**AC servo motor, 1 kW, with holding brake and absolute encoder**

**Who needs it and why**
- Machine builders who drive ball screws, belts and gearboxes, some of them vertical axes that must not drop when power fails.
- We make drive components, run our own production lines and can pay for tooling that the volume carries.
- Volume: 12,000 a year. Middle price class: cost counts, but not ahead of life and accuracy.

**Performance**
- 200 V class three-phase drive, 7.2 A rated and 21.4 A peak.
- 1 kW at 3000 rpm, 5000 rpm top speed; 3.18 N m rated, 9.5 N m peak.
- Shaft load: 392 N radial at the middle of the shaft end, 147 N axial.
- Brake: holds 4.9 N m with its supply off, releases on 24 V.
- Encoder: 17 bits a turn, turns counted with the machine off, serial data. The 3.6 V battery sits in the customer's cable.

**Must mate with**
- 90 mm square servo flange: pilot 80 h7, 3 mm high; four 6.6 mm holes on a 100 mm circle.
- Shaft end 19 h6, reaching 55 mm from the mounting face; keyway for a 6 mm key, 45 mm long; M5 thread in the tip.
- Existing cable sets: MIL-DTL-5015 size 20 connectors, inserts 20-18 (power, brake) and 20-29 (encoder), both pointing straight up.

**Size and mass**
- At most 220 mm behind the mounting face and 110 mm above the shaft's axis.
- Sides and underside stay within the flange square.
- Under 6 kg.

**Environment**
- Air up to 40 °C, no fan, continuous duty at rated torque.
- IP65, except the shaft opening and the connector pins.
- The shaft opening may face an oil-filled gearbox.

**Service**
- The encoder and both connectors can be reached without taking the motor off its machine.

# The design

**1. What the brief asks in numbers**

- Torque: 1000 W / 314 rad/s = 3.18 N m. At 7.2 A that asks for 0.44 N m/A.
- Voltage: 0.44 N m/A gives 0.147 V·s/rad a phase. At 5000 rpm that is 77 V a phase and 133 V between lines, which a 200 V drive can feed.
- Shaft: 392 N acts 27.5 mm ahead of the mounting face.
- Length: rotor, brake and encoder share 220 mm.

**2. Torque in a 90 mm square: magnets on the rotor**

The rotor is 44.6 mm across and 60 mm long. Rated torque then needs an air-gap shear of 3.18 / (2π × 0.0223² × 0.06) = 17 kPa. An induction rotor, taken at half that shear in still air, would need a 120 mm stack. The motor would grow from 197 to 257 mm behind the flange and miss the limit.

Ten poles carry two rows of N48SH magnets, crowned from 2.7 mm at the edges to 3.6 mm, glued on flats and banded with 0.2 mm of glass fibre. At 5000 rpm each 8.1 g magnet pulls with about 45 N on 327 mm² of glue, or 0.14 MPa. The running gap is 0.5 mm a side.

**3. A stator that takes finished coils**

Twelve teeth each carry one coil of 25 turns of 1 mm wire. Neighbouring coils leave a slit of only about 0.2 mm, so a winding needle could never pass between them in a one-piece stator. I therefore split the iron into a twelve-tooth star, held together by 0.6 mm bridges at the bore, and a yoke ring. Wound bobbins slide on from outside, and the warmed yoke drops over them. The bridges leak some flux; I accept that for the simple winding.

Four coils in series make a phase of 100 turns and 0.34 Ω. Copper loss at rated current is 3 × 7.2² × 0.34 = 53 W cold. With all losses and the windings hot, I estimate 135 °C in 40 °C air, against 155 °C for class F.

**4. Housing: extruded, not cast**

The stator needs a long parallel bore. A casting with 1° of draft would lose 2.3 mm a side over 133 mm. An extrusion has no draft and brings its fins along. It is 6063-T6, 89 mm across, with notched corners for the mounting screws.

The stator is shrunk in with 0.1 mm. An 80 K rise loosens it by 82 × 11e-6 × 80 = 0.07 mm, so 0.03 mm of grip is left at nominal size; the yoke's outside still needs a tolerance that keeps it. A 3 mm pin keys it as well.

**5. Which bearing holds the shaft**

- Front 6204 and rear 6202, centres 133.3 mm apart. The front carries 392 × 178 / 133.3 = 523 N, the rear 131 N.
- The rear bearing is clamped and the front one slides against a wave washer of 130 N. With the front fixed instead, a 60 K rise would move the encoder end by 133 × 60 × 11e-6 = 0.09 mm. The detector tolerates 0.5 mm of gap error, and parts already use 0.4, so hardly anything would be left.
- Rear life: 0.56 × 131 + 1.6 × 277 N = 517 N. With a catalogue rating of 7.65 kN this gives about 18,000 h at 3000 rpm under constant full load. It is the shorter of the two bearings' lives; the life of their grease is to be tested.
- The C45 shaft bends with 392 N × 44.7 mm = 17.5 N m at the front bearing, or 22 MPa. Trebled for notches, that is 66 MPa, against roughly 250 MPa that C45 stands in rotating bending.

**6. A brake that fits behind the stator**

Six springs press an armature on a friction disc, and the disc on a fixed plate. Each spring gives about 70 N, together 420 N. Two faces at 25 mm mean radius and a friction of 0.35 hold 2 × 0.35 × 420 × 0.025 = 7.4 N m. One face would hold 3.7 N m and miss the target. Hot, worn and weak springs, estimated at 360 N, still hold 5.4 N m at a friction of 0.3.

Three spacers set the 0.15 mm gap: 7.95 mm, less 4.8 for the armature and 3 for the disc. The brake sits ahead of the rear bracket, so the bracket and a sealed bearing stand between its dust and the encoder.

**7. Seventeen bits from a glass disc**

A reflective detector has light and sensor on one side of the disc, which saves length. The disc has 0.2 mm of play on its hub. Left there, 0.1 mm of eccentricity at the 14.5 mm track is 24 arc minutes. So the disc is pushed true to 0.003 mm on the running shaft before its glue is set, which leaves 0.7. A ring magnet and two magnetic latches count turns on the battery. Detector, latches and serial data circuit aren't in the model yet; the board is drawn with only its socket.

**8. Keeping water and oil out**

- O-rings on both spigots. The rear one is squeezed from 1.5 to 1.18 mm.
- Flat gaskets of 1 mm under cover, pedestal and connectors, stopped at 0.8 mm by metal pads.
- A 20 x 35 x 7 fluororubber lip seal, its sprung side toward the gearbox.

**9. Leads without strain**

Three phase leads and two brake leads rise through a rubber-lined window into the pedestal. Each makes a turn there, so the connector lifts out for soldering. Earth has its own screw on the housing. The encoder harness is 150 mm long, so it plugs in with the cover held back.

**10. How each family is made at 12,000 a year**

- Flange, rear bracket, cover, pedestal: die-cast A380, with draft and machining stock; only seats, joint faces and screw holes are cut.
- Laminations: stamped 0.5 mm M400-50A, 120 of each kind.
- Bobbins, terminal cap, encoder base: moulded PPS-GF40, which stands the heat.
- Brake body and hub: sintered. Armature and pressure plate: stamped and ground.
- Shaft, spacers, balance rings, encoder hub: turned.
- Bought: bearings, seals, magnets, brake coil, code disc, connectors, screws.

**11. Order of assembly**

1. Wind the bobbins, load the star, drop on the yoke, solder the connection board, varnish.
2. Press the pin into the housing and shrink the stator in along it.
3. Build the rotor on the shaft, then key on the brake hub.
4. Build the brake, screw it to the rear bracket, release it with 24 V and slide it over its hub in plain view. Press in and clamp the rear bearing.
5. Lower the wound housing over the rotor; fit front bearing and flange.
6. Fit encoder hub, oil seal and encoder base; centre the disc; fit the board, plug in, calibrate, close the cover.
7. Connect brake, earth and power leads, close the pedestal, test.

For service, four screws free the encoder cover and four free the pedestal with its connector, with the motor in place.

**12. Check against the brief**

- Rated 3.18 N m: estimated 3.5, to be tested.
- Peak 9.5 N m: estimated 9.7, to be tested. The margin is only 2 per cent, before seal and bearing drag, which must be worked out; if it exceeds 0.2 N m, the stack must grow.
- 5000 rpm: to be tested. At the estimated 3.5 N m for 7.2 A the winding's own voltage is about 147 V between lines, which leaves room for the drop under load, and the rotor must be spin-tested.
- Shaft loads: met, at 66 of 250 MPa. The brief names no bearing life; whether 18,000 h is enough must be asked of the buyer.
- Brake 4.9 N m: to be tested. I calculate 5.4 at worst, which rests on a friction of 0.3. Release to be tested too: I estimate 660 N of pull when new but 480 N at the 0.25 mm wear limit, against 441 N of spring force with the gap closed.
- Encoder: 17 bits by its disc and detector, to be tested. Accuracy is about four counts. The count is lost if the cable is unplugged, as the battery is in it. The board's detector pins must be checked against the data sheet before boards are ordered.
- Interfaces: met by pilot 80 h7 x 3, 6.6 mm holes on 100 mm, shaft 19 h6 x 55, keyway 6 x 45, M5 and both inserts facing up, but the shaft keeps its 19 mm only up to 4.5 mm from the mounting face, where a ramp to 20 mm begins. A 10 mm M6 screw head fits the corner notch; a 12 mm washer does not.
- Length 196.8 of 220 mm, height 97.8 of 110 mm, within the 90 mm flange square: met.
- Mass: 5.1 kg estimated against 6 kg, met.
- 40 °C without a fan: to be tested. The encoder board may reach about 105 °C, so its parts are rated for 125 °C; the NBR gaskets of its cover are near their limit there and must change to fluororubber.
- IP65, and oil at the shaft opening: to be tested.
- Service access: met, by the screws named above, driven from behind and from the top.
- Cost: not costed; tool and piece prices at 12,000 a year are to be worked out before release.

design.py (build123d, millimetres) builds the pieces and their assembly, and ends with product, the parts list, where each made piece names the folder of its shop programs. Its other words: bodies: what moves as one, the first standing still; joins: how the copies of a body hold; joints: a tree, each at 0 in the pose drawn; flexible: thin and springy; stops: copies that meet at the end of a range; springs: their two ends; cables: drawn only; order: each copy with the way it comes from, and how far; show: about six seconds of the product at work; stands: false if it is held, hung or bolted down; mounted: what a wall, door or bench holds; in_place: wound, tied or threaded where it sits; carries: the load of its use; yearly: how many are made in a year; spec: the ratings, loads, sizes and flows of such a product; drives: what moves each axis; tools: tool points with their payload; tolerances: datums, sizes and fits that matter, by piece. Part 1 of 3:

FILE: design.py
"""AC servo motor, 1 kW at 3000 rpm, 90 mm flange, with holding brake and absolute encoder.

The shaft points to +x and the mounting face lies at x = 0; names that end in _X, but for TIE_X, are stations along the shaft.
Coaxial pieces are built with z along the shaft and y up.
"""
import math
from functools import cache

from build123d import *


# ---- Ratings
VOLTS, WATTS, RATED_RPM, TOP_RPM, RATED_AMPS, RATED_TORQUE, PEAK_TORQUE = 200, 1000, 3000, 5000, 7.2, 3.18, 9.5
RADIAL_LOAD, THRUST_LOAD = 392, 147

# ---- Castings, seals and screws in general
DRAFT, CORE_DRAFT, STOCK = 1, 3, 0.5
LEAD_IN, LAND, EDGE_BREAK = 0.5, 0.2, 0.3
GASKET_T, GASKET_GAP = 1, 0.8  # free, and squeezed to the height of the pads on which the screws clamp
SQUEEZE = (GASKET_T - GASKET_GAP) / 2
COVER_PAD_D, SHELL_PAD_D, FOOT_PAD_D, PAD_PLAY = 8, 5.2, 6.4, 0.2
ORING_BORE, ORING_CORD = 77, 1.5
SPIGOT_L, SPIGOT_PLAY, GROOVE_W, GROOVE_DEPTH, GROOVE_AT = 6, 0.06, 2, 1.15, 2
PITCH = {3: 0.5, 4: 0.7, 5: 0.8}
TAP_DRILL = {3: 2.5, 4: 3.3, 5: 4.2}
CLEARANCE = {3: 3.4, 4: 4.5}
DRILL_POINT = 140
SPRING_WASHER, TOOTHED_WASHER = {3: (3.1, 5.6, 1), 4: (4.1, 7, 1.2)}, (4.3, 8, 0.5)  # DIN 7980 and DIN 6797: bore, outside, thickness
SEALING_WASHER = {3: (3.05, 6.35, 1.2), 4: (4.5, 7, 1)}  # bonded seals

# ---- Front flange: 90 servo flange, pilot 80 h7, four 6.6 holes on a 100 circle; the paint is masked off its turned faces
FLANGE, FLANGE_T, EAR_T, CORNER_D = 90, 10, 7, 120
AXIS_H = FLANGE / 2
PILOT_D, PILOT_H, MOUNT_PCD, MOUNT_D = 80, 3, 100, 6.6
NOTCH, COVE, EAR_BLEND = 29.5, 6, 0.8
RECESS_OD, HUB_D, RECESS_DEPTH, RECESS_RIB, RECESS_DRAFT = 73, 43, 5, 6, 8
TIE_X, TIE_Y, TIE_NOTCH_W, FRONT_NOTCH_DEPTH = 24, 40, 8.4, 4.8
TIES = [(sx * TIE_X, sy * TIE_Y) for sx, sy in ((1, 1), (-1, 1), (-1, -1), (1, -1))]
SEAL_D, SEAL_W, SEAL_X = 35, 7, -7  # lip seal 20 x 35 x 7 and the floor of its seat
THROAT_D = 30
FRONT_BEARING, REAR_BEARING = (20, 47, 14), (15, 35, 11)  # 6204 and 6202
FRONT_SEAT_D, FRONT_SEAT_X, WAVE_GAP = 47.02, -8.2, 2  # a sliding fit for the outer ring
FRONT_BOSS_D, FRONT_BOSS_X, FRONT_WEB_X, BACK_RIB = 54, -25, -4.5, 3
SIDE_WALL, SIDE_POCKET = 1.6, 7
FRONT_BEARING_X = FRONT_SEAT_X - WAVE_GAP - FRONT_BEARING[2]

# ---- Housing
HOUSING, HOUSING_L, HOUSING_NOTCH, HOUSING_EDGE_R = 89, 133, 29, 1
HOUSING_REAR_X = -FLANGE_T - HOUSING_L
FIN_GROOVES = [(11.7, 15.2, 2.4), (16.8, 20.8, 4), (22.4, 26.8, 5)]  # from, to, depth
FIN_R = 0.6
FLUTE_W, FLUTE_DEPTH = 0.8, 0.4
LEDGE_FLUTES = [35.8 + 1.1 * k for k in range(7)]
WALL_FLUTES = [36.5 + 2.5 * k for k in range(3)]
TOP_GROOVE_AT, TOP_GROOVE_W, TOP_GROOVE_DEPTH = 26.5, 1, 0.8
STATOR_BORE, REAR_BORE, RELIEF, RELIEF_L = 82, 81, 0.3, 2.5
TIE_THREAD, TIE_HOLE = 15, 18
WINDOW_L, WINDOW_W, WINDOW_R, LINER_T, LINER_L = 25, 24, 4.5, 1, 6.3
EARTH_X, EARTH_Y, LUG_T = -98.3, -12.5, 0.8  # the paint is masked off round the earth screw and under the pedestal
STATOR_PIN_D, STATOR_PIN_L, STATOR_PIN_MOUTH, PIN_PRESS = 3, 5, 3.8, 0.03

# ---- Stator: twelve-tooth star in a yoke ring
STACK_X, SHEET, SHEETS, TEETH = -65, 0.5, 120, 12
STACK_L = SHEET * SHEETS  # each stack is measured under the press and held to 0.3 either way by its count of sheets
STATOR_SHRINK, TOOTH_PRESS = 0.1, 0.02
AIR_BORE, SHOE_R, TOOTH_W, YOKE_R, YOKE_COVE, TOOTH_R = 45.6, 23.9, 6.2, 36.85, 4, 37.45
BRIDGE, BRIDGE_NOTCH_D, PIN_NOTCH_W, PIN_NOTCH_R, PUNCH_R = 0.6, 2.6, 3.2, 39.3, 0.25

# ---- Bobbins, coils and connection board; x is radial and z = 0 the middle of the stack
# A phase has 100 turns and 0.34 ohm. With the magnets at 100 C the air gap gives 3.5 N m at 7.2 A and 9.7 N m at 21.4 A.
CONDUCTOR, WIRE, WIRE_PITCH, FIRST_TURN = 1, 1.06, 1.08, 25.44  # IEC 60317 winding wire, bare and over its enamel
FORWARD_RUNS, RETURN_RUNS = (range(10), range(8, 0, -1), range(3, 10)), (range(9), range(9, 1, -1), range(2, 10))  # the places that each layer fills
TUBE_W, END_WALL, SIDE_PLAY, END_PLAY, BOBBIN_LEAD_IN = 8.4, 1.2, 0.1, 0.4, 0.3
TUBE_L = STACK_L + 2 * END_PLAY
INNER_CHEEK, OUTER_CHEEK = (23.95, 24.9, 6.3), (35.7, 36.7, 9.2)  # from, to, half width
CHEEK_L, PLASTIC_DRAFT, CHEEK_ROOT_R, CHEEK_ROOT_SUNK, TUNNEL_R = 75.6, 0.55, 0.5, 0.1, 0.3
BLOCK_R, BLOCK_W, BLOCK_L, POST_W = 38.2, 15.6, 4.7, 4
LEAD_Z, LEAD_BEND, LEAD_WRAP, BOARD_SEAT = -38.9, 1.5, 180, -40.3
TERMINAL_D, TERMINAL_L, TERMINAL_R, TERMINAL_FOOT, GLUE_GAP = 1, 10, 36.9, -34, 0.04
TERMINAL_Y = TUBE_W / 2 + WIRE / 2 + WIRE_PITCH
BOARD_T, RING_BOARD_OD, RING_BOARD_ID, TERMINAL_HOLE, PHASE_HOLE = 1.6, 78.2, 48, 1.3, 1.8
PHASE_PAD_R, PHASE_PAD_ANGLES = 26.5, (75, 90, 105)  # U, V, W
RING_BOARD_X = STACK_X + BOARD_SEAT
CAP_WALL, CAP_FLOOR, CAP_ROOM, CAP_SKIRT, CAP_PLAY, CAP_BORE, CAP_LEAD_D, CAP_LEAD_RISE = 0.9, 1, 2.6, 8, 0.3, 47, 3.4, 1
CAP_ROOT_R = 0.5
SEPARATOR_T, SEPARATOR_W, SEPARATOR_L, SEPARATOR_R, SEPARATOR_OFFSET = 0.18, 11, 78, 32, -0.23
SEPARATOR_TEETH = range(1, TEETH, 2)  # the slot after each of these holds coils of two phases

# ---- Shaft: end 19 h6 x 55 with a keyway to DIN 6885 for a 6 x 6 key
# The shoulder is a ramp of 19 degrees ahead of the pilot: it leads the seal's lips on, and stops a pulley clear of the flange.
SHAFT_D, SHAFT_TIP_X, SHAFT_SHOULDER_X, SHOULDER_RAMP, SHAFT_CHAMFER = 19, 55, 4.5, 1.5, 0.4
KEY_W, KEYWAY_DEPTH, KEYWAY_L = 6, 3.5, 45
TIP_THREAD, TIP_HOLE = 12, 16  # M5
JOURNAL_PRESS, CORE_PRESS, HUB_SLIP, STUB_PRESS = 0.01, 0.05, 0.02, 0.025
COLLAR_D, CORE_BORE, BRAKE_HUB_BORE, NECK_D, STUB_D = 27, 25, 20, 19, 10
SHAFT_END_X, END_THREAD, END_HOLE = -164, 10, 13  # M4
SNAP_RING, SNAP_GROOVE_W, SNAP_COLLAR = (19.2, 22.7, 1.2), 1.5, 2  # SW 20: groove, outside, thickness

# ---- Rotor
POLES, CORE_R, NUB_W, NUB_H = 10, 18.5, 0.9, 0.6
MAGNET_W, MAGNET_T, MAGNET_L, MAGNET_EDGE, BAND_T = 11, 3.6, 29.7, 2.7, 0.2
MAGNET_ROWS = (0, STACK_L - MAGNET_L)  # each row lies against a balance ring; the gap between them takes up the stack's tolerance
BALANCE_D, BALANCE_T = 43, 4
COLLAR_X = STACK_X + STACK_L / 2 + BALANCE_T

# ---- Rear bracket
BRACKET_T, BRACKET_EDGE_R, REAR_NOTCH_DEPTH = 7, 2, 4
BRACKET_POCKET, REAR_SHOULDER = 3.5, 2
RETAINER_GAP = 0.2  # the outer ring stands proud by this, and by 0.04 with the narrowest bearing in the deepest seat
REAR_BOSS_D, LOBE_D, LOBE_R, LOBE_PILOT_D, LOBE_PILOT_L = 42, 8.4, 21.3, 50, 2.5
RETAINER_ANGLES, ENCODER_ANGLES = (90, 210, 330), (30, 150, 270)
LOBE_THREAD, LOBE_HOLE, LOBE_CORE_D, LOBE_CORE = 7.5, 9.5, 2.2, 8
LIP_H, LIP_T, LIP_PLAY = 2.5, 1.5, 0.2
REAR_BEARING_X = HOUSING_REAR_X - REAR_SHOULDER - REAR_BEARING[2]
REAR_BOSS_END = RETAINER_GAP - REAR_SHOULDER - REAR_BEARING[2]
RETAINER_OD, RETAINER_T, RETAINER_NOTCH = 49.4, 1.5, 7.4

# ---- Brake: 24 V, spring-applied, rated 4.9 N m
# The springs' 420 N hold 7.4 N m at the lining's friction of 0.35; hot, worn and 5 % weak they give 360 N, and 5.4 N m at a friction of 0.3.
# Hot and at 21.6 V, the magnet pulls 660 N across the gap, and 580 N across the widest new gap of 0.2.
BRAKE_D, BRAKE_L, BRAKE_BORE, BRAKE_PLAY, BRAKE_PCR = 72, 18, 23, 0.2, 31.5
COIL_GROOVE_ID, COIL_GROOVE_OD, COIL_GROOVE_DEPTH, BRAKE_COIL_L = 38, 54, 12, 11.5
SPRING_ANGLES, SPACER_ANGLES, BRAKE_MOUNT_ANGLES = range(0, 360, 60), (30, 150, 270), (90, 210, 330)
SPRING_D, SPRING_WIRE, SPRING_COILS, SPRING_FREE, SPRING_POCKET_D, SPRING_POCKET = 6, 1.2, 8, 18.1, 6.4, 15
BRAKE_THREAD, BRAKE_HOLE = 8, 10.5
NOSE_W, NOSE_T, NOSE_R, NOSE_SLOT_W, NOSE_SLOT_DEPTH, NOSE_SLOT_DRAFT = 8, 3.7, 39, 8.4, 4.3, 10
BRAKE_PLUG_W, BRAKE_PLUG_T, BRAKE_PLUG_L, BRAKE_PLUG_IN, BRAKE_PLUG_PITCH = 5.1, 2.5, 14, 8, 2.54
AIR_GAP, ARMATURE_T, ARMATURE_BORE, PLATE_T, PLATE_D = 0.15, 4.8, 24, 2.8, 73  # the armature covers both poles of the magnet
FRICTION_D, FRICTION_BORE, FRICTION_T, FRICTION_RELIEF, DISC_BOSS_D, DISC_L, DISC_LEAD_IN = 56, 44, 3, 0.3, 42, 7, 1
SPACER_D, SPACER_SLOT = 6, 6.3
SPACER_L = AIR_GAP + ARMATURE_T + FRICTION_T
HUB_FLATS, HUB_CORNER_R, HUB_L, HUB_PLAY, HUB_KEYWAY, HUB_KEYWAY_R, HUB_KEY_L, HUB_CLEAR = 28, 4.5, 16, 0.2, 2.8, 0.3, 12, 0.7
BRAKE_FACE_X = HOUSING_REAR_X + BRAKE_L
PLATE_X = BRAKE_FACE_X + SPACER_L
BRAKE_HUB_X = PLATE_X - FRICTION_T + HUB_CLEAR
SNAP_GROOVE_X = BRAKE_HUB_X - SNAP_GROOVE_W + 0.2

# ---- Encoder: reflective optical, 17 bits, with turn counter
# The detector bears 0.5 of error in its gap and 0.4 across its track; seat, bearing, hub, disc and base add up to 0.4 and 0.2.
BASE_X = HOUSING_REAR_X + REAR_BOSS_END
BASE_H, BASE_WALL, BASE_SKIRT, BASE_PLAY, BASE_FLOOR, BASE_THROAT, BASE_COLUMN_D = 17, 1.5, 2, 0.15, 8.5, 21, 6.4
BASE_ROOT_R, BASE_CORNER_R = 0.8, 1.2
PEG_R, PEG_ANGLES, PEG_D, PEG_HOLE, PEG_H, PEG_POST_D = 22, (0, 180), 2, 2.1, 2.2, 2.6
TRACK_R, SENSOR_ANGLE, DETECTOR_H, READ_GAP = 14.5, 330, 0.9, 1.75
CODE_DISC_D, CODE_DISC_BORE, CODE_DISC_T, CENTRING_PLAY = 34, 13, 1, 0.2
DISC_SEAT = BASE_H - RETAINER_GAP - DETECTOR_H - READ_GAP - CODE_DISC_T
ENCODER_HUB_D, ENCODER_HUB_L, MAGNET_SEAT_D, HUB_CBORE_D, HUB_CBORE = 19, 16, 10, 7.5, 4
HUB_BORE_DEPTH = REAR_BEARING_X - SHAFT_END_X + 0.8
TURN_MAGNET_D, TURN_MAGNET_T = 15, 1.5
ENCODER_BOARD_D, BOARD_SCREW_HOLE = 50, 3.5
ENCODER_BOARD_X = BASE_X - BASE_H - BOARD_T
SOCKET_WAYS, SOCKET_PITCH, SOCKET_W, SOCKET_DEEP, SOCKET_H, SOCKET_Y, PLUG_PROUD = 7, 2, 18, 9.4, 6.4, 22, 5  # Molex DuraClik

# ---- Encoder cover
COVER_D, COVER_L, COVER_WALL, COVER_FLOOR, COVER_EDGE_R, COVER_CORE_DRAFT = 80, 46, 3, 2.5, 1, 1.4
TOWER_W, TOWER_FRONT, TOWER_TOP, TOWER_AT, TOWER_ROOM, TOWER_BOSS_R = 41, 4.5, 62, 25, 33, 2.8
COVER_SCREW_R, COVER_COLUMN_R, COVER_CBORE_D, COVER_CBORE = 33.5, 4.6, 7.4, 8.5
COVER_ANGLES = (45, 135, 225, 315)
TOWER_THREAD, TOWER_HOLE = 8, 10
COVER_X = HOUSING_REAR_X - BRACKET_T - GASKET_GAP
ENCODER_PLUG_X = COVER_X - TOWER_AT

# ---- Power pedestal
POWER_PLUG_X = -121.5
PEDESTAL_W, PEDESTAL_H, PEDESTAL_REAR, PEDESTAL_FRONT, PEDESTAL_KNEE, PEDESTAL_EDGE_R = 40, 29, 20.5, 30.5, 6.5, 1.5
PEDESTAL_WALL, PEDESTAL_COLUMN_R, PEDESTAL_MOUTH, PEDESTAL_LEAD = 2.5, 3.8, 29.5, 12
PEDESTAL_Z = HOUSING / 2 + GASKET_GAP

# ---- Receptacles: MIL-DTL-5015 shell size 20, thread 1 1/4-18 UNEF
SHELL_D, SHELL_PITCH, SHELL_H, SHELL_BORE = 31.75, 25.4 / 18, 20, 27.5
SHELL_FLANGE, SHELL_FLANGE_T, SHELL_FLANGE_R, SHELL_HOLES = 38, 2.7, 4, 29.4
SHELL_TAIL_D, SHELL_TAIL_L, CUP_L, CUP_WALL, CONTACT_R = 28.5, 8, 5, 0.4, 8.5
PIN_12, PIN_16 = 2.4, 1.6  # contacts of size 12 and 16

# ---- Labels, left blank
LABEL_T = 0.2
NAMEPLATE_X, NAMEPLATE_L, NAMEPLATE_W = -50, 50, 34
WARNING_X, WARNING_Z, WARNING_SIDE, LABEL_R = -39, -2, 19, 1.5

ON_BASE = (Align.CENTER, Align.CENTER, Align.MIN)
FROM_TOP = (Align.CENTER, Align.CENTER, Align.MAX)


def slope(degrees):
    return math.tan(math.radians(degrees))


def polar(radius, degrees):
    return radius * math.cos(math.radians(degrees)), radius * math.sin(math.radians(degrees))


def circle_of(radius, angles):
    return [polar(radius, a) for a in angles]


def square_of(side):
    return circle_of(side / math.sqrt(2), (45, 135, 225, 315))


def half_section(*points):
    """The section (radius, z) of a round body."""
    with BuildSketch(Plane.XZ) as section:
        with BuildLine():
            Polyline(*points, close=True)
        make_face()
    return section.sketch


def ring_section(bore, outside, start, end):
    return half_section((bore / 2, start), (outside / 2, start), (outside / 2, end), (bore / 2, end))


def chamfered_ring(bore, outside, length, inner, outer):
    r, big = bore / 2, outside / 2
    return half_section((r, inner), (r + inner, 0), (big - outer, 0), (big, outer), (big, length - outer), (big - outer, length), (r + inner, length), (r, length - inner))


@cache
def tapped_hole(size, thread, depth):
    """A blind tapped hole that runs from z = 0 down, with the tap drill's point."""
    r = TAP_DRILL[size] / 2
    with BuildPart() as hole:
        revolve(half_section((0, 0), (size / 2, 0), (size / 2, -thread), (r, -thread), (r, -depth), (0, -depth - r / slope(DRILL_POINT / 2))), Axis.Z)
    return hole.part


def corners_near(sketch, radius):
    return [v for v in sketch.vertices() if abs(math.hypot(v.X, v.Y) - radius) < 0.05]


def frame_outline(z, edge_r):
    """The square with notched corners that flange and bracket share."""
    with BuildSketch(Plane.XY.offset(z)) as outline:
        Rectangle(FLANGE, 2 * NOTCH)
        Rectangle(2 * NOTCH, FLANGE)
        fillet(corners_near(outline, NOTCH * math.sqrt(2)), COVE)
        if edge_r:
            fillet(corners_near(outline, math.hypot(FLANGE / 2, NOTCH)), edge_r)
    return outline.sketch


def tie_notches(z):
    """Pockets for the tie screws' heads, open to the top and bottom edges."""
    with BuildSketch(Plane.XY.offset(z)) as notches:
        with Locations(*[(x, y + math.copysign(TIE_NOTCH_W, y)) for x, y in TIES]):
            SlotCenterToCenter(2 * TIE_NOTCH_W, TIE_NOTCH_W, rotation=90)
    return notches.sketch


def sectors(z, bore, outside, rib, angles, corner):
    """Pockets between radial ribs."""
    with BuildSketch(Plane.XY.offset(z)) as pockets:
        Circle(outside / 2)
        Circle(bore / 2, mode=Mode.SUBTRACT)
        for angle in angles:
            Rectangle(outside, rib, rotation=angle, align=(Align.MIN, Align.CENTER), mode=Mode.SUBTRACT)
        fillet(pockets.vertices(), corner)
    return pockets.sketch


def spigot_profile(bore, face, way):
    """From the joint face along a spigot with its O-ring groove, to the lead-in at its end."""
    r = (bore - SPIGOT_PLAY) / 2
    steps = [(r, 0), (r, GROOVE_AT), (r - GROOVE_DEPTH, GROOVE_AT), (r - GROOVE_DEPTH, GROOVE_AT + GROOVE_W), (r, GROOVE_AT + GROOVE_W), (r, SPIGOT_L - LEAD_IN), (r - 2 * LEAD_IN, SPIGOT_L + LEAD_IN)]
    return [(radius, face + way * z) for radius, z in steps]


def cast_pads(plane, diameter):
    """Four pads round a receptacle's screws, with stock on their tops and sides."""
    with BuildPart() as pads:
        with Locations(plane):
            with Locations(*square_of(SHELL_HOLES)):
                Cone(diameter / 2 + STOCK, diameter / 2 + STOCK / 2, GASKET_GAP + STOCK, align=ON_BASE)
    return pads.part


def gasket_seat(plane, diameter):
    """What the mill takes off a gasket's seat: all that stands over the plane but the four pads."""
    with BuildPart() as waste:
        with Locations(plane):
            Box(COVER_D, COVER_D, 4 * GASKET_GAP, align=ON_BASE)
            with Locations(*square_of(SHELL_HOLES)):
                Cylinder(diameter / 2, GASKET_GAP, align=ON_BASE, mode=Mode.SUBTRACT)
    return waste.part


# ================================================================ frame

def front_flange_casting():
    """The flange as it leaves the die, with stock on the faces that are turned."""
    pilot, spigot, boss = PILOT_D / 2 + STOCK, STATOR_BORE / 2 + STOCK, FRONT_BOSS_D / 2
    spigot_end = -FLANGE_T - SPIGOT_L
    seal, throat, seat = SEAL_D / 2 - 0.3, THROAT_D / 2, FRONT_SEAT_D / 2 - 0.3
    with BuildPart() as casting:
        with BuildSketch(Plane.XY.offset(-EAR_T)):
            Rectangle(FLANGE, FLANGE)
            Circle(CORNER_D / 2, mode=Mode.INTERSECT)
        extrude(amount=EAR_T + STOCK, taper=DRAFT)
        extrude(frame_outline(-EAR_T, 0), amount=EAR_T - FLANGE_T - STOCK, taper=DRAFT)
        ear_backs = casting.faces().filter_by_position(Axis.Z, -EAR_T - 0.01, -EAR_T + 0.01)
        fillet([e for e in ear_backs.edges() if min(abs(e.center().X), abs(e.center().Y)) < NOTCH + COVE / 2], EAR_BLEND)
        revolve(half_section((0, PILOT_H), (pilot - 0.2, PILOT_H), (pilot, 0), (spigot, -FLANGE_T), (spigot - 0.2, spigot_end), (boss - 0.2, spigot_end), (boss - 0.6, FRONT_BOSS_X), (0, FRONT_BOSS_X)), Axis.Z)
        # ribbed recess in the pilot
        extrude(sectors(PILOT_H, HUB_D, RECESS_OD, RECESS_RIB, range(45, 360, 90), 2.5), amount=-RECESS_DEPTH, taper=RECESS_DRAFT, mode=Mode.SUBTRACT)
        fillet(casting.edges().filter_by_position(Axis.Z, PILOT_H - RECESS_DEPTH - 0.01, PILOT_H - RECESS_DEPTH + 0.01), 1.2)
        # pockets round the bearing boss
        extrude(sectors(spigot_end, FRONT_BOSS_D, STATOR_BORE - 6, BACK_RIB, [22.5 + 45 * k for k in range(8)], 2), amount=FRONT_WEB_X - spigot_end, taper=CORE_DRAFT, mode=Mode.SUBTRACT)
        fillet(casting.edges().filter_by_position(Axis.Z, FRONT_WEB_X - 0.01, FRONT_WEB_X + 0.01), 1)
        # pockets that the housing's end covers
        with BuildSketch(Plane.XY.offset(-FLANGE_T - STOCK)) as pockets:
            Rectangle(FLANGE - 2 * SIDE_WALL, 2 * (NOTCH - SIDE_WALL))
            Rectangle(2 * (TIE_X - SIDE_WALL) - TIE_NOTCH_W, FLANGE - 2 * SIDE_WALL)
            Circle(spigot + 0.3, mode=Mode.SUBTRACT)
            Rectangle(FLANGE, 16, mode=Mode.SUBTRACT)
            Rectangle(16, FLANGE, mode=Mode.SUBTRACT)
            fillet(pockets.vertices(), 1)
        extrude(amount=SIDE_POCKET, taper=CORE_DRAFT, mode=Mode.SUBTRACT)
        extrude(tie_notches(-FRONT_NOTCH_DEPTH), amount=FRONT_NOTCH_DEPTH + 1, taper=-CORE_DRAFT, mode=Mode.SUBTRACT)
        revolve(half_section((0, PILOT_H), (seal, PILOT_H), (seal - 0.45, SEAL_X + STOCK), (throat - 0.3, SEAL_X + STOCK), (throat - 0.45, FRONT_SEAT_X - STOCK),
                             (seat - 0.5, FRONT_SEAT_X - STOCK), (seat, FRONT_BOSS_X), (0, FRONT_BOSS_X)), Axis.Z, mode=Mode.SUBTRACT)
    return casting.part


def pilot_profile():
    return [(PILOT_D / 2 - 2 * LEAD_IN, PILOT_H + LEAD_IN), (PILOT_D / 2, PILOT_H - LEAD_IN), (PILOT_D / 2, 0), (CORNER_D / 2 + 1, 0)]


def seal_seat_profile():
    return [(SEAL_D / 2 + 2 * LEAD_IN, PILOT_H + LEAD_IN), (SEAL_D / 2, PILOT_H - LEAD_IN), (SEAL_D / 2, SEAL_X), (THROAT_D / 2, SEAL_X)]


def bearing_seat_profile(diameter, mouth, floor):
    """A seat that opens to the rear, from its lead-in to its shoulder."""
    return [(diameter / 2 + 2 * LEAD_IN, mouth - LEAD_IN), (diameter / 2, mouth + LEAD_IN), (diameter / 2, floor), (THROAT_D / 2, floor)]


def make_front_flange():
    far, seat = CORNER_D / 2 + 1, bearing_seat_profile(FRONT_SEAT_D, FRONT_BOSS_X, FRONT_SEAT_X)
    with BuildPart() as flange:
        add(front_flange_casting())
        revolve(half_section(*pilot_profile(), (far, PILOT_H + LEAD_IN)), Axis.Z, mode=Mode.SUBTRACT)
        revolve(half_section(*spigot_profile(STATOR_BORE, -FLANGE_T, -1), (far, -FLANGE_T - SPIGOT_L - LEAD_IN), (far, -FLANGE_T)), Axis.Z, mode=Mode.SUBTRACT)
        revolve(half_section((0, PILOT_H + LEAD_IN), *seal_seat_profile(), *seat[::-1], (0, FRONT_BOSS_X - LEAD_IN)), Axis.Z, mode=Mode.SUBTRACT)
        with PolarLocations(MOUNT_PCD / 2, 4, 45):
            Hole(MOUNT_D / 2)
        with Locations(*TIES):
            Hole(CLEARANCE[4] / 2)
    return flange.part


def housing_section():
    """The extruded profile: fins on both sides, fluted corner notches, a groove along each top and bottom edge."""
    half, notch = HOUSING / 2, HOUSING_NOTCH
    with BuildSketch() as section:
        with BuildLine():
            side = [p for a, b, depth in FIN_GROOVES for p in ((half, a), (half - depth, a), (half - depth, b), (half, b))]
            Polyline((0, 0), (half, 0), *side, (half, notch), (notch, notch), (notch, half), (0, half), close=True)
        make_face()
        fillet([v for v in section.vertices() if 0 < v.Y < notch - 1], FIN_R)
        fillet(corners_near(section, notch * math.sqrt(2)), COVE)
        fillet(corners_near(section, math.hypot(half, notch)), HOUSING_EDGE_R)
        with Locations(*[(x, notch) for x in LEDGE_FLUTES], *[(notch, y) for y in WALL_FLUTES]):
            Polygon((FLUTE_W / 2, 0), (0, FLUTE_DEPTH), (-FLUTE_W / 2, 0), (0, -FLUTE_DEPTH), align=None, mode=Mode.SUBTRACT)
        with Locations((TOP_GROOVE_AT, half)):
            SlotOverall(2 * TOP_GROOVE_DEPTH, TOP_GROOVE_W, rotation=90, mode=Mode.SUBTRACT)
        mirror(about=Plane.XZ)
        mirror(about=Plane.YZ)
    return section.sketch


def housing_bore():
    """From the front face to the rear one: the stator's seat ends on a relieved shoulder. Both mouths lead an O-ring in."""
    front, rear, shoulder = STATOR_BORE / 2, REAR_BORE / 2, STACK_X - STACK_L / 2 + FLANGE_T
    return [(front + LEAD_IN, 0), (front, -2 * LEAD_IN), (front, shoulder + RELIEF_L), (front + RELIEF, shoulder + 1), (front + RELIEF, shoulder), (rear, shoulder),
            (rear, 2 * LEAD_IN - HOUSING_L), (rear + LEAD_IN, -HOUSING_L)]


def make_housing():
    top = Plane((0, HOUSING / 2, FLANGE_T), x_dir=(0, 0, 1), z_dir=(0, 1, 0))
    side = Plane((-HOUSING / 2, 0, FLANGE_T + STACK_X), z_dir=(-1, 0, 0))
    with BuildPart() as housing:
        extrude(housing_section(), amount=HOUSING_L, dir=(0, 0, -1))
        revolve(half_section((0, 0), *housing_bore(), (0, -HOUSING_L)), Axis.Z, mode=Mode.SUBTRACT)
        with Locations(Plane.XY, Plane((0, 0, -HOUSING_L), x_dir=(1, 0, 0), z_dir=(0, 0, -1))):
            with Locations(*TIES):
                add(tapped_hole(4, TIE_THREAD, TIE_HOLE), mode=Mode.SUBTRACT)
        # lead window, pedestal screws and earth screw
        with BuildSketch(top):
            with Locations((POWER_PLUG_X, 0)):
                RectangleRounded(WINDOW_L, WINDOW_W, WINDOW_R)
                with Locations(*square_of(SHELL_HOLES)):
                    Circle(3 / 2)
            with Locations((EARTH_X, EARTH_Y)):
                Circle(4 / 2)
        extrude(amount=-HOUSING / 4, mode=Mode.SUBTRACT)
        with Locations(side):
            CounterSinkHole((STATOR_PIN_D - PIN_PRESS) / 2, STATOR_PIN_MOUTH / 2, STATOR_PIN_L, 90)
    return housing.part


def rear_bracket_casting():
    """The bracket as it leaves the die; z = 0 is the face that meets the housing."""
    boss_end = REAR_BOSS_END - STOCK
    spigot, pilot, seat, throat = REAR_BORE / 2 + STOCK, BRAKE_D / 2 - 0.4, REAR_BEARING[1] / 2 - 0.3, THROAT_D / 2 - 0.3
    lip = COVER_D / 2 - COVER_WALL - LIP_PLAY
    with BuildPart() as casting:
        extrude(frame_outline(STOCK, BRACKET_EDGE_R), amount=-BRACKET_T - STOCK, taper=DRAFT)
        revolve(half_section((pilot - 0.15, STOCK), (spigot, STOCK), (spigot - 0.2, SPIGOT_L), (pilot + 0.15, SPIGOT_L)), Axis.Z)
        # bearing boss with six screw lobes, cored for the tap drill
        with BuildSketch(Plane.XY.offset(-BRACKET_T)) as boss:
            Circle(REAR_BOSS_D / 2)
            with Locations(*circle_of(LOBE_R, RETAINER_ANGLES + ENCODER_ANGLES)):
                Circle(LOBE_D / 2)
            fillet([v for v in corners_near(boss, REAR_BOSS_D / 2) if abs(v.Y) > 0.1], 1.5)
        extrude(amount=boss_end + BRACKET_T, taper=2 * DRAFT)
        fillet([e for e in casting.edges().filter_by_position(Axis.Z, -BRACKET_T - 0.01, -BRACKET_T + 0.01) if math.hypot(e.center().X, e.center().Y) < LOBE_R + LOBE_D], 1)
        with Locations(*[(x, y, boss_end) for x, y in circle_of(LOBE_R, RETAINER_ANGLES + ENCODER_ANGLES)]):
            Cone(LOBE_CORE_D / 2, LOBE_CORE_D / 2 - LOBE_CORE * slope(1.5 * DRAFT), LOBE_CORE, align=ON_BASE, mode=Mode.SUBTRACT)
        # four lips that centre the cover
        extrude(sectors(-BRACKET_T, 2 * (lip - LIP_T), 2 * lip, 36, COVER_ANGLES, 0.5), amount=-LIP_H, taper=CORE_DRAFT)
        # four pads on which the cover's columns seat
        with BuildSketch(Plane.XY.offset(-BRACKET_T)):
            with Locations(*circle_of(COVER_SCREW_R, COVER_ANGLES)):
                Circle(COVER_PAD_D / 2)
            Circle(lip, mode=Mode.INTERSECT)
        extrude(amount=-GASKET_GAP, taper=CORE_DRAFT)
        # pockets behind the brake
        with BuildSketch(Plane.XY.offset(STOCK)) as pockets:
            Circle(BRAKE_D / 2 - 2)
            Circle(LOBE_PILOT_D / 2, mode=Mode.SUBTRACT)
            for angle in BRAKE_MOUNT_ANGLES + COVER_ANGLES:
                Rectangle(BRAKE_D, 9, rotation=angle, align=(Align.MIN, Align.CENTER), mode=Mode.SUBTRACT)
            fillet(pockets.vertices(), 2)
        extrude(amount=-BRACKET_POCKET - STOCK, taper=2 * CORE_DRAFT, mode=Mode.SUBTRACT)
        extrude(tie_notches(REAR_NOTCH_DEPTH - BRACKET_T), amount=-REAR_NOTCH_DEPTH - 1, taper=-CORE_DRAFT, mode=Mode.SUBTRACT)
        revolve(half_section((0, STOCK), (throat - 0.2, STOCK), (throat, -REAR_SHOULDER - STOCK), (seat - 0.5, -REAR_SHOULDER - STOCK), (seat, boss_end), (0, boss_end)), Axis.Z, mode=Mode.SUBTRACT)
    return casting.part


def brake_seat_profile():
    pilot = (BRAKE_D + BRAKE_PLAY) / 2
    return [(pilot + 2 * LEAD_IN, SPIGOT_L + LEAD_IN), (pilot, SPIGOT_L - LEAD_IN), (pilot, 0), (THROAT_D / 2, 0)]


def lobe_pilot_profile():
    r = LOBE_PILOT_D / 2
    return [(r - LEAD_IN, REAR_BOSS_END), (r, REAR_BOSS_END + LEAD_IN), (r, REAR_BOSS_END + LOBE_PILOT_L), (r + 2, REAR_BOSS_END + LOBE_PILOT_L)]


def make_rear_bracket():
    far, seat = CORNER_D / 2, bearing_seat_profile(REAR_BEARING[1], REAR_BOSS_END, -REAR_SHOULDER)
    with BuildPart() as bracket:
        add(rear_bracket_casting())
        revolve(half_section(*spigot_profile(REAR_BORE, 0, 1), (far, SPIGOT_L + LEAD_IN), (far, 0)), Axis.Z, mode=Mode.SUBTRACT)
        revolve(half_section((0, SPIGOT_L + LEAD_IN), *brake_seat_profile(), *seat[::-1], (0, REAR_BOSS_END - LEAD_IN)), Axis.Z, mode=Mode.SUBTRACT)
        revolve(half_section((0, REAR_BOSS_END), *lobe_pilot_profile(), (LOBE_PILOT_D / 2 + 2, REAR_BOSS_END - 1), (0, REAR_BOSS_END - 1)), Axis.Z, mode=Mode.SUBTRACT)
        with Locations(*TIES, *circle_of(BRAKE_PCR, BRAKE_MOUNT_ANGLES)):
            Hole(CLEARANCE[4] / 2)
        with Locations(*circle_of(COVER_SCREW_R, COVER_ANGLES)):
            Hole(4 / 2)
        with Locations(*[Location((x, y, REAR_BOSS_END), (180, 0, 0)) for x, y in circle_of(LOBE_R, RETAINER_ANGLES + ENCODER_ANGLES)]):
            add(tapped_hole(3, LOBE_THREAD, LOBE_HOLE), mode=Mode.SUBTRACT)
    return bracket.part


def cover_room(z, column_r):
    """The inside of the cover at its rim, between the four screw columns."""
    inside = COVER_D / 2 - COVER_WALL
    with BuildSketch(Plane.XY.offset(z)) as room:
        Circle(inside)
        with PolarLocations(COVER_SCREW_R + column_r, 4, COVER_ANGLES[0]):
            SlotCenterToCenter(2 * column_r, 2 * column_r, mode=Mode.SUBTRACT)
        fillet([v for v in corners_near(room, inside) if abs(v.Y) > 0.1], 2)
    return room.sketch


def cover_core():
    with BuildPart() as core:
        extrude(cover_room(STOCK, COVER_COLUMN_R), amount=COVER_FLOOR - COVER_L - STOCK, taper=COVER_CORE_DRAFT)
        fillet(core.faces().sort_by(Axis.Z)[0].edges(), 1.2)
    return core.part


def tower_plane(height):
    return Plane((0, height, -TOWER_AT), x_dir=(0, 0, 1), z_dir=(0, 1, 0))


def tower_core():
    """The room for the receptacle's tail, between four screw bosses."""
    with BuildPart() as core:
        with BuildSketch(tower_plane(TOWER_TOP + 2)) as room:
            Rectangle(TOWER_ROOM, TOWER_ROOM)
            with Locations(*square_of(SHELL_HOLES + 2 * TOWER_BOSS_R)):
                RectangleRounded(4 * TOWER_BOSS_R, 4 * TOWER_BOSS_R, TOWER_BOSS_R, mode=Mode.SUBTRACT)
            fillet([v for v in room.vertices() if max(abs(v.X), abs(v.Y)) > TOWER_ROOM / 2 - 0.01], 1.5)
        extrude(amount=COVER_D / 2 - 10 - TOWER_TOP - 2, taper=COVER_CORE_DRAFT)
    return core.part


def encoder_cover_casting():
    """The cover as it leaves the die; z = 0 is its rim, and the die parts at the tower's front."""
    hole, cbore, seat = CLEARANCE[4] / 2, COVER_CBORE_D / 2, COVER_CBORE - COVER_L
    with BuildPart() as casting:
        with BuildSketch(Plane.XY.offset(-TOWER_FRONT)) as outline:
            Circle(COVER_D / 2)
            Rectangle(TOWER_W, TOWER_TOP + 1, align=(Align.CENTER, Align.MIN))
            fillet([v for v in corners_near(outline, COVER_D / 2) if v.Y > 1], 1)
        extrude(amount=TOWER_FRONT - COVER_L, taper=DRAFT)
        fillet(casting.faces().sort_by(Axis.Z)[0].edges(), COVER_EDGE_R)
        with BuildSketch(Plane.XY.offset(-TOWER_FRONT)):
            Circle(COVER_D / 2)
        extrude(amount=TOWER_FRONT + STOCK, taper=2 * DRAFT)
        add(cast_pads(tower_plane(TOWER_TOP), SHELL_PAD_D))
        add(cover_core(), mode=Mode.SUBTRACT)
        add(tower_core(), mode=Mode.SUBTRACT)
        # screw holes, cored from both ends
        with Locations(*circle_of(COVER_SCREW_R, COVER_ANGLES)):
            add(revolve(half_section((0, STOCK), (hole + 0.7, STOCK), (hole, seat + 2), (hole + 0.08, seat), (cbore, seat), (cbore + 0.35, -COVER_L), (0, -COVER_L)), Axis.Z, mode=Mode.PRIVATE), mode=Mode.SUBTRACT)
    return casting.part


def make_encoder_cover():
    with BuildPart() as cover:
        add(encoder_cover_casting())
        split(bisect_by=Plane.XY, keep=Keep.BOTTOM)
        add(gasket_seat(tower_plane(TOWER_TOP), SHELL_PAD_D), mode=Mode.SUBTRACT)
        with Locations(tower_plane(TOWER_TOP + GASKET_GAP)):
            with Locations(*square_of(SHELL_HOLES)):
                add(tapped_hole(3, TOWER_THREAD, TOWER_HOLE), mode=Mode.SUBTRACT)
    return cover.part


def pedestal_sections(inset, draft, top):
    """Foot, knee and top of the pedestal, or of the room inside it."""
    sections = []
    for z in (-STOCK, PEDESTAL_KNEE, top):
        lean = inset + z * slope(draft)
        rear, front = PEDESTAL_REAR - lean, PEDESTAL_FRONT - lean
        if z > PEDESTAL_KNEE:
            front -= (PEDESTAL_FRONT - PEDESTAL_REAR) * (z - PEDESTAL_KNEE) / (PEDESTAL_H - PEDESTAL_KNEE)
        with BuildSketch(Plane.XY.offset(z)) as section:
            with Locations(((front - rear) / 2, 0)):
                RectangleRounded(front + rear, PEDESTAL_W - 2 * lean, PEDESTAL_EDGE_R)
        sections.append(section.sketch.face())
    return sections


def pedestal_columns(z, radius):
    """Four screw columns, joined to the side walls; the rear ones fill their corners."""
    with BuildSketch(Plane.XY.offset(z)) as columns:
        for x, y in square_of(SHELL_HOLES):
            with Locations((x - radius * (x < 0), y + math.copysign(radius, y))):
                RectangleRounded((4 if x < 0 else 2) * radius, 4 * radius, radius - 0.3)
    return columns.sketch


def pedestal_core():
    hole = CLEARANCE[3] / 2
    with BuildPart() as core:
        loft(pedestal_sections(PEDESTAL_WALL, 2 * DRAFT, PEDESTAL_H - PEDESTAL_WALL), ruled=True)
        extrude(pedestal_columns(-STOCK, PEDESTAL_COLUMN_R), amount=PEDESTAL_H, taper=-2 * DRAFT, mode=Mode.SUBTRACT)
        with Locations((0, 0, PEDESTAL_H - PEDESTAL_WALL)):
            Cone(PEDESTAL_MOUTH / 2 + 0.25, PEDESTAL_MOUTH / 2, PEDESTAL_WALL + STOCK, align=ON_BASE)
        with Locations(*[(x, y, -GASKET_GAP - STOCK) for x, y in square_of(SHELL_HOLES)]):
            Cone(hole + 0.6, hole + 0.1, PEDESTAL_LEAD, align=ON_BASE)
    return core.part


PEDESTAL_SEATS = [(Plane((0, 0, 0), x_dir=(1, 0, 0), z_dir=(0, 0, -1)), FOOT_PAD_D), (Plane.XY.offset(PEDESTAL_H), SHELL_PAD_D)]


def power_pedestal_casting():
    """The pedestal as it leaves the die; z is up, along the receptacle's axis."""
    with BuildPart() as casting:
        loft(pedestal_sections(0, DRAFT, PEDESTAL_H + STOCK), ruled=True)
        add([cast_pads(*seat) for seat in PEDESTAL_SEATS])
        add(pedestal_core(), mode=Mode.SUBTRACT)
    return casting.part


def make_power_pedestal():
    with BuildPart() as pedestal:
        add(power_pedestal_casting())
        add([gasket_seat(*seat) for seat in PEDESTAL_SEATS], mode=Mode.SUBTRACT)
        with Locations(*square_of(SHELL_HOLES)):
            Hole(CLEARANCE[3] / 2)
    return pedestal.part


def make_cover_gasket():
    return make_ring(COVER_D - 2 * COVER_WALL, COVER_D + 0.2, GASKET_T)


def make_pedestal_gasket():
    """A liner hangs from it through the housing's window down to the bore, as the grommet of the leads; a slot leaves the earth screw free."""
    length, middle = PEDESTAL_FRONT + PEDESTAL_REAR, (PEDESTAL_FRONT - PEDESTAL_REAR) / 2
    slot = TOOTHED_WASHER[1] + 0.5
    with BuildPart() as gasket:
        with BuildSketch():
            with Locations((middle, 0)):
                RectangleRounded(length + 0.6, PEDESTAL_W + 0.6, PEDESTAL_EDGE_R)
            with Locations(*square_of(SHELL_HOLES)):
                Circle((FOOT_PAD_D + PAD_PLAY) / 2, mode=Mode.SUBTRACT)
            with Locations((EARTH_X - POWER_PLUG_X, 0)):
                SlotCenterToCenter(2 * abs(EARTH_Y), slot, rotation=90, mode=Mode.SUBTRACT)
        extrude(amount=GASKET_T)
        with BuildSketch():
            RectangleRounded(WINDOW_L, WINDOW_W, WINDOW_R)
        extrude(amount=-LINER_L)
        with Locations((0, 0, SQUEEZE - HOUSING / 2)):
            Cylinder(REAR_BORE / 2, 2 * WINDOW_L, rotation=(0, 90, 0), mode=Mode.SUBTRACT)
        with BuildSketch(Plane.XY.offset(GASKET_T)):
            RectangleRounded(WINDOW_L - 2 * LINER_T, WINDOW_W - 2 * LINER_T, WINDOW_R - LINER_T)
        extrude(amount=-GASKET_T - LINER_L, mode=Mode.SUBTRACT)
    return gasket.part


def make_receptacle_gasket():
    with BuildPart() as gasket:
        extrude(receptacle_flange(SHELL_PAD_D + PAD_PLAY), amount=GASKET_T)
        Hole(SHELL_TAIL_D / 2 + 0.2)
    return gasket.part


def make_nameplate():
    with BuildPart() as label:
        with BuildSketch():
            RectangleRounded(NAMEPLATE_L, NAMEPLATE_W, LABEL_R)
        extrude(amount=LABEL_T)
    return label.part


def make_heat_label():
    with BuildPart() as label:
        with BuildSketch() as outline:
            RegularPolygon(WARNING_SIDE / math.sqrt(3), 3, rotation=90)
            fillet(outline.vertices(), LABEL_R)
        extrude(amount=LABEL_T)
    return label.part


# ================================================================ stator

def make_star_lamination():
    # The twelve tooth segments stay joined by thin bridges at the bore
    with BuildPart() as lamination:
        with BuildSketch() as star:
            RegularPolygon(SHOE_R, TEETH, major_radius=False, rotation=180 / TEETH)
            with PolarLocations(0, TEETH):
                Rectangle(TOOTH_R + TOOTH_PRESS, TOOTH_W, align=(Align.MIN, Align.CENTER))
            fillet(corners_near(star, math.hypot(TOOTH_R + TOOTH_PRESS, TOOTH_W / 2)), PUNCH_R)
            with PolarLocations(AIR_BORE / 2 + BRIDGE + BRIDGE_NOTCH_D / 2, TEETH, 180 / TEETH):
                Circle(BRIDGE_NOTCH_D / 2, mode=Mode.SUBTRACT)
            Circle(AIR_BORE / 2, mode=Mode.SUBTRACT)
        extrude(amount=SHEET)
    return lamination.part


def make_yoke_lamination():
    """The notches of all sheets line up as a keyway, which runs onto the housing's pin."""
    with BuildPart() as lamination:
        with BuildSketch() as yoke:
            Circle((STATOR_BORE + STATOR_SHRINK) / 2)
            RegularPolygon(YOKE_R, TEETH, major_radius=False, rotation=180 / TEETH, mode=Mode.SUBTRACT)
            fillet(corners_near(yoke, YOKE_R / math.cos(math.pi / TEETH)), YOKE_COVE)
            with PolarLocations(0, TEETH):
                Rectangle(TOOTH_R, TOOTH_W + 2 * TOOTH_PRESS, align=(Align.MIN, Align.CENTER), mode=Mode.SUBTRACT)
            with Locations((-PIN_NOTCH_R, 0)):
                RectangleRounded(2 * PIN_NOTCH_W, PIN_NOTCH_W, PUNCH_R, align=(Align.MAX, Align.CENTER), mode=Mode.SUBTRACT)
        extrude(amount=SHEET)
    return lamination.part


def bobbin_tunnel():
    """The room for the tooth with a lead-in at its mouth, and a hollow in each round end."""
    width, depth = TOOTH_W + 2 * SIDE_PLAY, OUTER_CHEEK[1] - INNER_CHEEK[0]
    flare = 2 * (depth * slope(PLASTIC_DRAFT) + BOBBIN_LEAD_IN)
    with BuildPart() as tunnel:
        with BuildSketch(Plane.YZ.offset(OUTER_CHEEK[1])) as rooms:
            SlotCenterToCenter(TUBE_L, width, rotation=90)
            Rectangle(TUBE_W, TUBE_L + 2 * END_WALL, mode=Mode.SUBTRACT)
            fillet([v for v in rooms.vertices() if abs(v.X) > 1], CHEEK_ROOT_R)
            RectangleRounded(width, TUBE_L, TUNNEL_R)
        extrude(amount=-depth, taper=-PLASTIC_DRAFT)
        with BuildSketch(Plane.YZ.offset(INNER_CHEEK[0])):
            RectangleRounded(width + flare, TUBE_L + flare, TUNNEL_R + flare / 2)
        extrude(amount=2 * BOBBIN_LEAD_IN, taper=45)
    return tunnel.part


def bobbin_pin_holes():
    with BuildPart() as holes:
        with Locations(*[(TERMINAL_R, y, TERMINAL_FOOT) for y in (TERMINAL_Y, -TERMINAL_Y)]):
            Cylinder(TERMINAL_D / 2 + GLUE_GAP, CHEEK_L / 2 + TERMINAL_FOOT, align=FROM_TOP)
    return holes.part


def bobbin_tube():
    """It flares into both cheeks with less than the wire's radius, so that the first and the last turn still lie against them."""
    start, end = INNER_CHEEK[1] - CHEEK_ROOT_SUNK, OUTER_CHEEK[0] + CHEEK_ROOT_SUNK
    with BuildPart() as tube:
        with BuildSketch(Plane.YZ.offset(start)):
            SlotCenterToCenter(TUBE_L, TUBE_W, rotation=90)
        extrude(amount=end - start)
        for x, way in ((start, -1), (end, 1)):
            with BuildSketch(Plane.YZ.offset(x)):
                SlotCenterToCenter(TUBE_L, TUBE_W + 3 * CHEEK_ROOT_R, rotation=90)
            extrude(amount=way * CHEEK_ROOT_R)
        shoulders = tube.faces().filter_by(Plane.YZ).sort_by(Axis.X)[1:3]
        fillet([e for face in shoulders for e in face.inner_wires().edges()], CHEEK_ROOT_R)
    return tube.part


def make_bobbin():
    """A tube with two cheeks; the outer one carries the terminal block and a post for the board, and its front end leads the yoke on."""
    rear = -CHEEK_L / 2
    walls = [(start, end, rear, -rear, half) for start, end, half in (INNER_CHEEK, OUTER_CHEEK)]
    walls += [(OUTER_CHEEK[0], BLOCK_R, rear, rear + BLOCK_L, BLOCK_W / 2), (OUTER_CHEEK[0], BLOCK_R, BOARD_SEAT, rear + BLOCK_L, POST_W / 2)]
    with BuildPart() as bobbin:
        add(bobbin_tube())
        for x0, x1, z0, z1, half in walls:
            with BuildSketch(Plane.XZ) as wall:
                with Locations(((x0 + x1) / 2, (z0 + z1) / 2)):
                    Rectangle(x1 - x0, z1 - z0)
                if x1 == OUTER_CHEEK[1]:
                    chamfer(wall.vertices().group_by(Axis.X)[-1].sort_by(Axis.Y)[-1], BOBBIN_LEAD_IN)
            extrude(amount=half, both=True, taper=PLASTIC_DRAFT)
        add(bobbin_tunnel(), mode=Mode.SUBTRACT)
        add(bobbin_pin_holes(), mode=Mode.SUBTRACT)
    return bobbin.part

def coil_path():
    """Twenty-five turns in three layers, from the start pin to the finish pin: straight runs along the tooth, joined by half circles. Each end is wrapped round its pin."""
    sides = [[(place, layer, way) for layer, places in enumerate(layers) for place in places] for way, layers in ((1, FORWARD_RUNS), (-1, RETURN_RUNS))]
    runs = [run for turn in zip(*sides) for run in turn]

    def on_run(place, layer, way, z):
        return Vector(FIRST_TURN + place * WIRE_PITCH, way * ((TUBE_W + WIRE) / 2 + layer * WIRE_PITCH), z)

    def wrap(side):
        """Three points of the lead's turn round the pin on that side."""
        return [Vector(TERMINAL_R, side * TERMINAL_Y, LEAD_Z) + Vector(polar(WIRE_PITCH, share * LEAD_WRAP - 90)) for share in (0, 0.5, 1)]

    start, finish = (on_run(*run, LEAD_Z + LEAD_BEND) for run in (runs[0], runs[-1]))
    bend = Vector(LEAD_BEND, 0, -LEAD_BEND)
    with BuildLine() as wire:
        ThreePointArc(*wrap(1)[::-1])
        Line(wrap(1)[0], start + bend)
        here = TangentArc(start + bend, start, tangent=(-1, 0, 0)) @ 1
        for run, after in zip(runs, runs[1:]):
            climbs_across = run[0] != after[0] and run[1] != after[1]
            z = run[2] * (TUBE_L + WIRE_PITCH * climbs_across) / 2
            Line(here, on_run(*run, z))
            here = TangentArc(on_run(*run, z), on_run(*after, z), tangent=(0, 0, run[2])) @ 1
        Line(here, finish)
        TangentArc(finish, finish + bend, tangent=(0, 0, -1))
        Line(finish + bend, wrap(-1)[0])
        ThreePointArc(*wrap(-1))
    return wire.wire()


def make_coil():
    path = coil_path()
    with BuildPart() as coil:
        with BuildSketch(Plane(path @ 0, z_dir=path % 0)):
            Circle(WIRE / 2)
        sweep(path=path)
    return coil.part


def terminal_places():
    """Start and finish pin of each coil in turn, seen from the shaft's end."""
    return [polar(math.hypot(TERMINAL_R, TERMINAL_Y), 360 * tooth / TEETH + side * math.degrees(math.atan2(TERMINAL_Y, TERMINAL_R))) for tooth in range(TEETH) for side in (1, -1)]


def make_terminal_pin():
    with BuildPart() as pin:
        Cylinder(TERMINAL_D / 2, TERMINAL_L, align=FROM_TOP)
        chamfer(pin.edges().filter_by(GeomType.CIRCLE), 0.3)
    return pin.part


def make_connection_board():
    """Its top faces the brake, so x is mirrored against the stator's."""
    with BuildPart() as board:
        with BuildSketch():
            Circle(RING_BOARD_OD / 2)
            Circle(RING_BOARD_ID / 2, mode=Mode.SUBTRACT)
            with Locations(*terminal_places()):
                Circle(TERMINAL_HOLE / 2, mode=Mode.SUBTRACT)
            with Locations(*circle_of(PHASE_PAD_R, PHASE_PAD_ANGLES)):
                Circle(PHASE_HOLE / 2, mode=Mode.SUBTRACT)
        extrude(amount=BOARD_T)
    return board.part


def make_terminal_cap():
    """It shields the board and the bare joints from housing and brake dust, with 5 of creepage round its skirt; z = 0 lies on the board's top, as the board's z."""
    lean, top, bore, board = slope(PLASTIC_DRAFT), CAP_ROOM + CAP_FLOOR, CAP_BORE / 2, (RING_BOARD_OD + CAP_PLAY) / 2
    root, mouth = board - CAP_ROOM * lean, board + CAP_SKIRT * lean
    with BuildPart() as cap:
        with BuildSketch(Plane.XZ) as section:
            with BuildLine():
                Polyline((bore, 0), (bore + CAP_FLOOR, 0), (bore + CAP_FLOOR + CAP_ROOM * lean, CAP_ROOM), (root, CAP_ROOM), (mouth, 2 * BOBBIN_LEAD_IN - CAP_SKIRT), (mouth + BOBBIN_LEAD_IN, -CAP_SKIRT),
                         (mouth + CAP_WALL, -CAP_SKIRT), (root + CAP_WALL - CAP_FLOOR * lean, top), (bore - top * lean, top), close=True)
            make_face()
            fillet(section.vertices().group_by(Axis.Y)[-2], CAP_ROOT_R)
            fillet(section.vertices().group_by(Axis.Y)[-1], CAP_ROOT_R + CAP_WALL)
        revolve(axis=Axis.Z)
        with Locations(*[(x, y + CAP_LEAD_RISE) for x, y in circle_of(PHASE_PAD_R, PHASE_PAD_ANGLES)]):
            Hole(CAP_LEAD_D / 2)
    return cap.part


def make_phase_separator():
    with BuildPart() as separator:
        with BuildSketch():
            RectangleRounded(SEPARATOR_W, SEPARATOR_L, 1)
        extrude(amount=SEPARATOR_T)
    return separator.part


# ================================================================ rotor

def shaft_steps():
    """(diameter, from, to) from the tip to the encoder's end."""
    diameters = [SHAFT_D, FRONT_BEARING[0] + JOURNAL_PRESS, COLLAR_D, CORE_BORE + CORE_PRESS, BRAKE_HUB_BORE - HUB_SLIP, NECK_D, REAR_BEARING[0] + JOURNAL_PRESS, STUB_D + STUB_PRESS]
    ends = [SHAFT_TIP_X, SHAFT_SHOULDER_X, FRONT_BEARING_X, COLLAR_X, BRAKE_HUB_X + HUB_L, SNAP_GROOVE_X - SNAP_COLLAR, REAR_BEARING_X + REAR_BEARING[2], REAR_BEARING_X + LEAD_IN, SHAFT_END_X]
    return list(zip(diameters, ends, ends[1:]))


def shaft_profile():
    """Each step has a lead-in at the end that its part comes from; a low step is all lead-in."""
    steps, c, points = shaft_steps(), SHAFT_CHAMFER, []
    radii = [0, *(diameter / 2 for diameter, _, _ in steps), 0]
    for before, r, after, (_, front, rear) in zip(radii, radii[1:], radii[2:], steps):
        ramp = SHOULDER_RAMP if front == SHAFT_SHOULDER_X else c
        points += [(r - c, front)] * (r - before > 2 * c) + [(r, front - ramp)] if front >= FRONT_BEARING_X else [(r, front)]
        points += [(r, rear + c)] + [(r - c, rear)] * (r - after > 2 * c) if rear <= COLLAR_X else [(r, rear)]
    return points


def make_shaft():
    # The seat of core and balance rings is knurled and drawn plain, and the output keyway's broken edge is drawn square
    with BuildPart() as shaft:
        revolve(half_section((0, SHAFT_TIP_X), *shaft_profile(), (0, SHAFT_END_X)), Axis.Z)
        with BuildSketch(Plane((KEYWAY_DEPTH - SHAFT_D / 2, 0, SHAFT_TIP_X), x_dir=(0, 0, 1), z_dir=(-1, 0, 0))):
            SlotOverall(2 * KEYWAY_L, KEY_W)
        extrude(amount=KEY_W, mode=Mode.SUBTRACT)
        # snap ring's groove and keyway for the brake hub
        revolve(ring_section(SNAP_RING[0], COLLAR_D, SNAP_GROOVE_X, SNAP_GROOVE_X + SNAP_GROOVE_W), Axis.Z, mode=Mode.SUBTRACT)
        with BuildSketch(Plane((KEYWAY_DEPTH - BRAKE_HUB_BORE / 2, 0, BRAKE_HUB_X + HUB_L / 2), x_dir=(0, 0, 1), z_dir=(-1, 0, 0))):
            SlotOverall(HUB_KEY_L, KEY_W)
        extrude(amount=KEY_W, mode=Mode.SUBTRACT)
        with Locations((0, 0, SHAFT_TIP_X)):
            add(tapped_hole(5, TIP_THREAD, TIP_HOLE), mode=Mode.SUBTRACT)
            Cone(5 / 2, 5 / 2 + slope(30), 1, align=FROM_TOP, mode=Mode.SUBTRACT)
        with Locations(Location((0, 0, SHAFT_END_X), (180, 0, 0))):
            add(tapped_hole(4, END_THREAD, END_HOLE), mode=Mode.SUBTRACT)
            Cone(4 / 2, 4 / 2 + slope(30), 1, align=FROM_TOP, mode=Mode.SUBTRACT)
    return shaft.part


def make_rotor_lamination():
    """Ten flats for the magnets, with a nub between each two."""
    with BuildPart() as lamination:
        with BuildSketch():
            RegularPolygon(CORE_R, POLES, major_radius=False, rotation=180 / POLES)
            with PolarLocations(CORE_R / math.cos(math.pi / POLES), POLES, 180 / POLES):
                RectangleRounded(2 * NUB_H, NUB_W, PUNCH_R)
            Circle(CORE_BORE / 2, mode=Mode.SUBTRACT)
        extrude(amount=SHEET)
    return lamination.part


def make_magnet():
    """Flat on the core and crowned toward the stator."""
    with BuildPart() as magnet:
        with BuildSketch():
            with BuildLine():
                edge = Polyline((CORE_R + MAGNET_EDGE, MAGNET_W / 2), (CORE_R, MAGNET_W / 2), (CORE_R, -MAGNET_W / 2), (CORE_R + MAGNET_EDGE, -MAGNET_W / 2))
                ThreePointArc(edge @ 1, (CORE_R + MAGNET_T, 0), edge @ 0)
            make_face()
        extrude(amount=MAGNET_L)
    return magnet.part


def make_ring(bore, outside, length):
    with BuildPart() as ring:
        revolve(ring_section(bore, outside, 0, length), Axis.Z)
    return ring.part


def make_bevelled_ring(bore, outside, length):
    with BuildPart() as ring:
        revolve(chamfered_ring(bore, outside, length, 0.25, 0.15), Axis.Z)
    return ring.part


def make_magnet_band():
    return make_ring(2 * (CORE_R + MAGNET_T), 2 * (CORE_R + MAGNET_T + BAND_T), STACK_L)


def make_balance_ring():
    with BuildPart() as ring:
        revolve(chamfered_ring(CORE_BORE, BALANCE_D, BALANCE_T, LEAD_IN, LEAD_IN), Axis.Z)
    return ring.part


# ================================================================ brake

def brake_body_section(stock=0):
    """Pressed edges end in a land, so that the punches have no feather edge."""
    bore, r, floor, top = BRAKE_BORE / 2, BRAKE_D / 2, BRAKE_L - COIL_GROOVE_DEPTH, BRAKE_L + stock
    return half_section((bore, -stock), (r - LAND - LEAD_IN - stock, -stock), (r - LAND, LEAD_IN), (r, LEAD_IN), (r, top),
                        (COIL_GROOVE_OD / 2, top), (COIL_GROOVE_OD / 2, floor), (COIL_GROOVE_ID / 2, floor), (COIL_GROOVE_ID / 2, top), (bore, top))


def brake_body_blank(stock=0):
    """A slot through the outer pole, open to its face, takes the coil's nose."""
    floor, flare = BRAKE_L - NOSE_SLOT_DEPTH, BRAKE_L * slope(NOSE_SLOT_DRAFT)
    with BuildPart() as blank:
        revolve(brake_body_section(stock), Axis.Z)
        with BuildSketch(Plane.XZ.offset(-COIL_GROOVE_ID / 2 - 1)):
            Polygon((-NOSE_SLOT_W / 2, floor), (NOSE_SLOT_W / 2, floor), (NOSE_SLOT_W / 2 + flare, floor + BRAKE_L), (-NOSE_SLOT_W / 2 - flare, floor + BRAKE_L), align=None)
        extrude(amount=-BRAKE_D / 2, mode=Mode.SUBTRACT)
    return blank.part
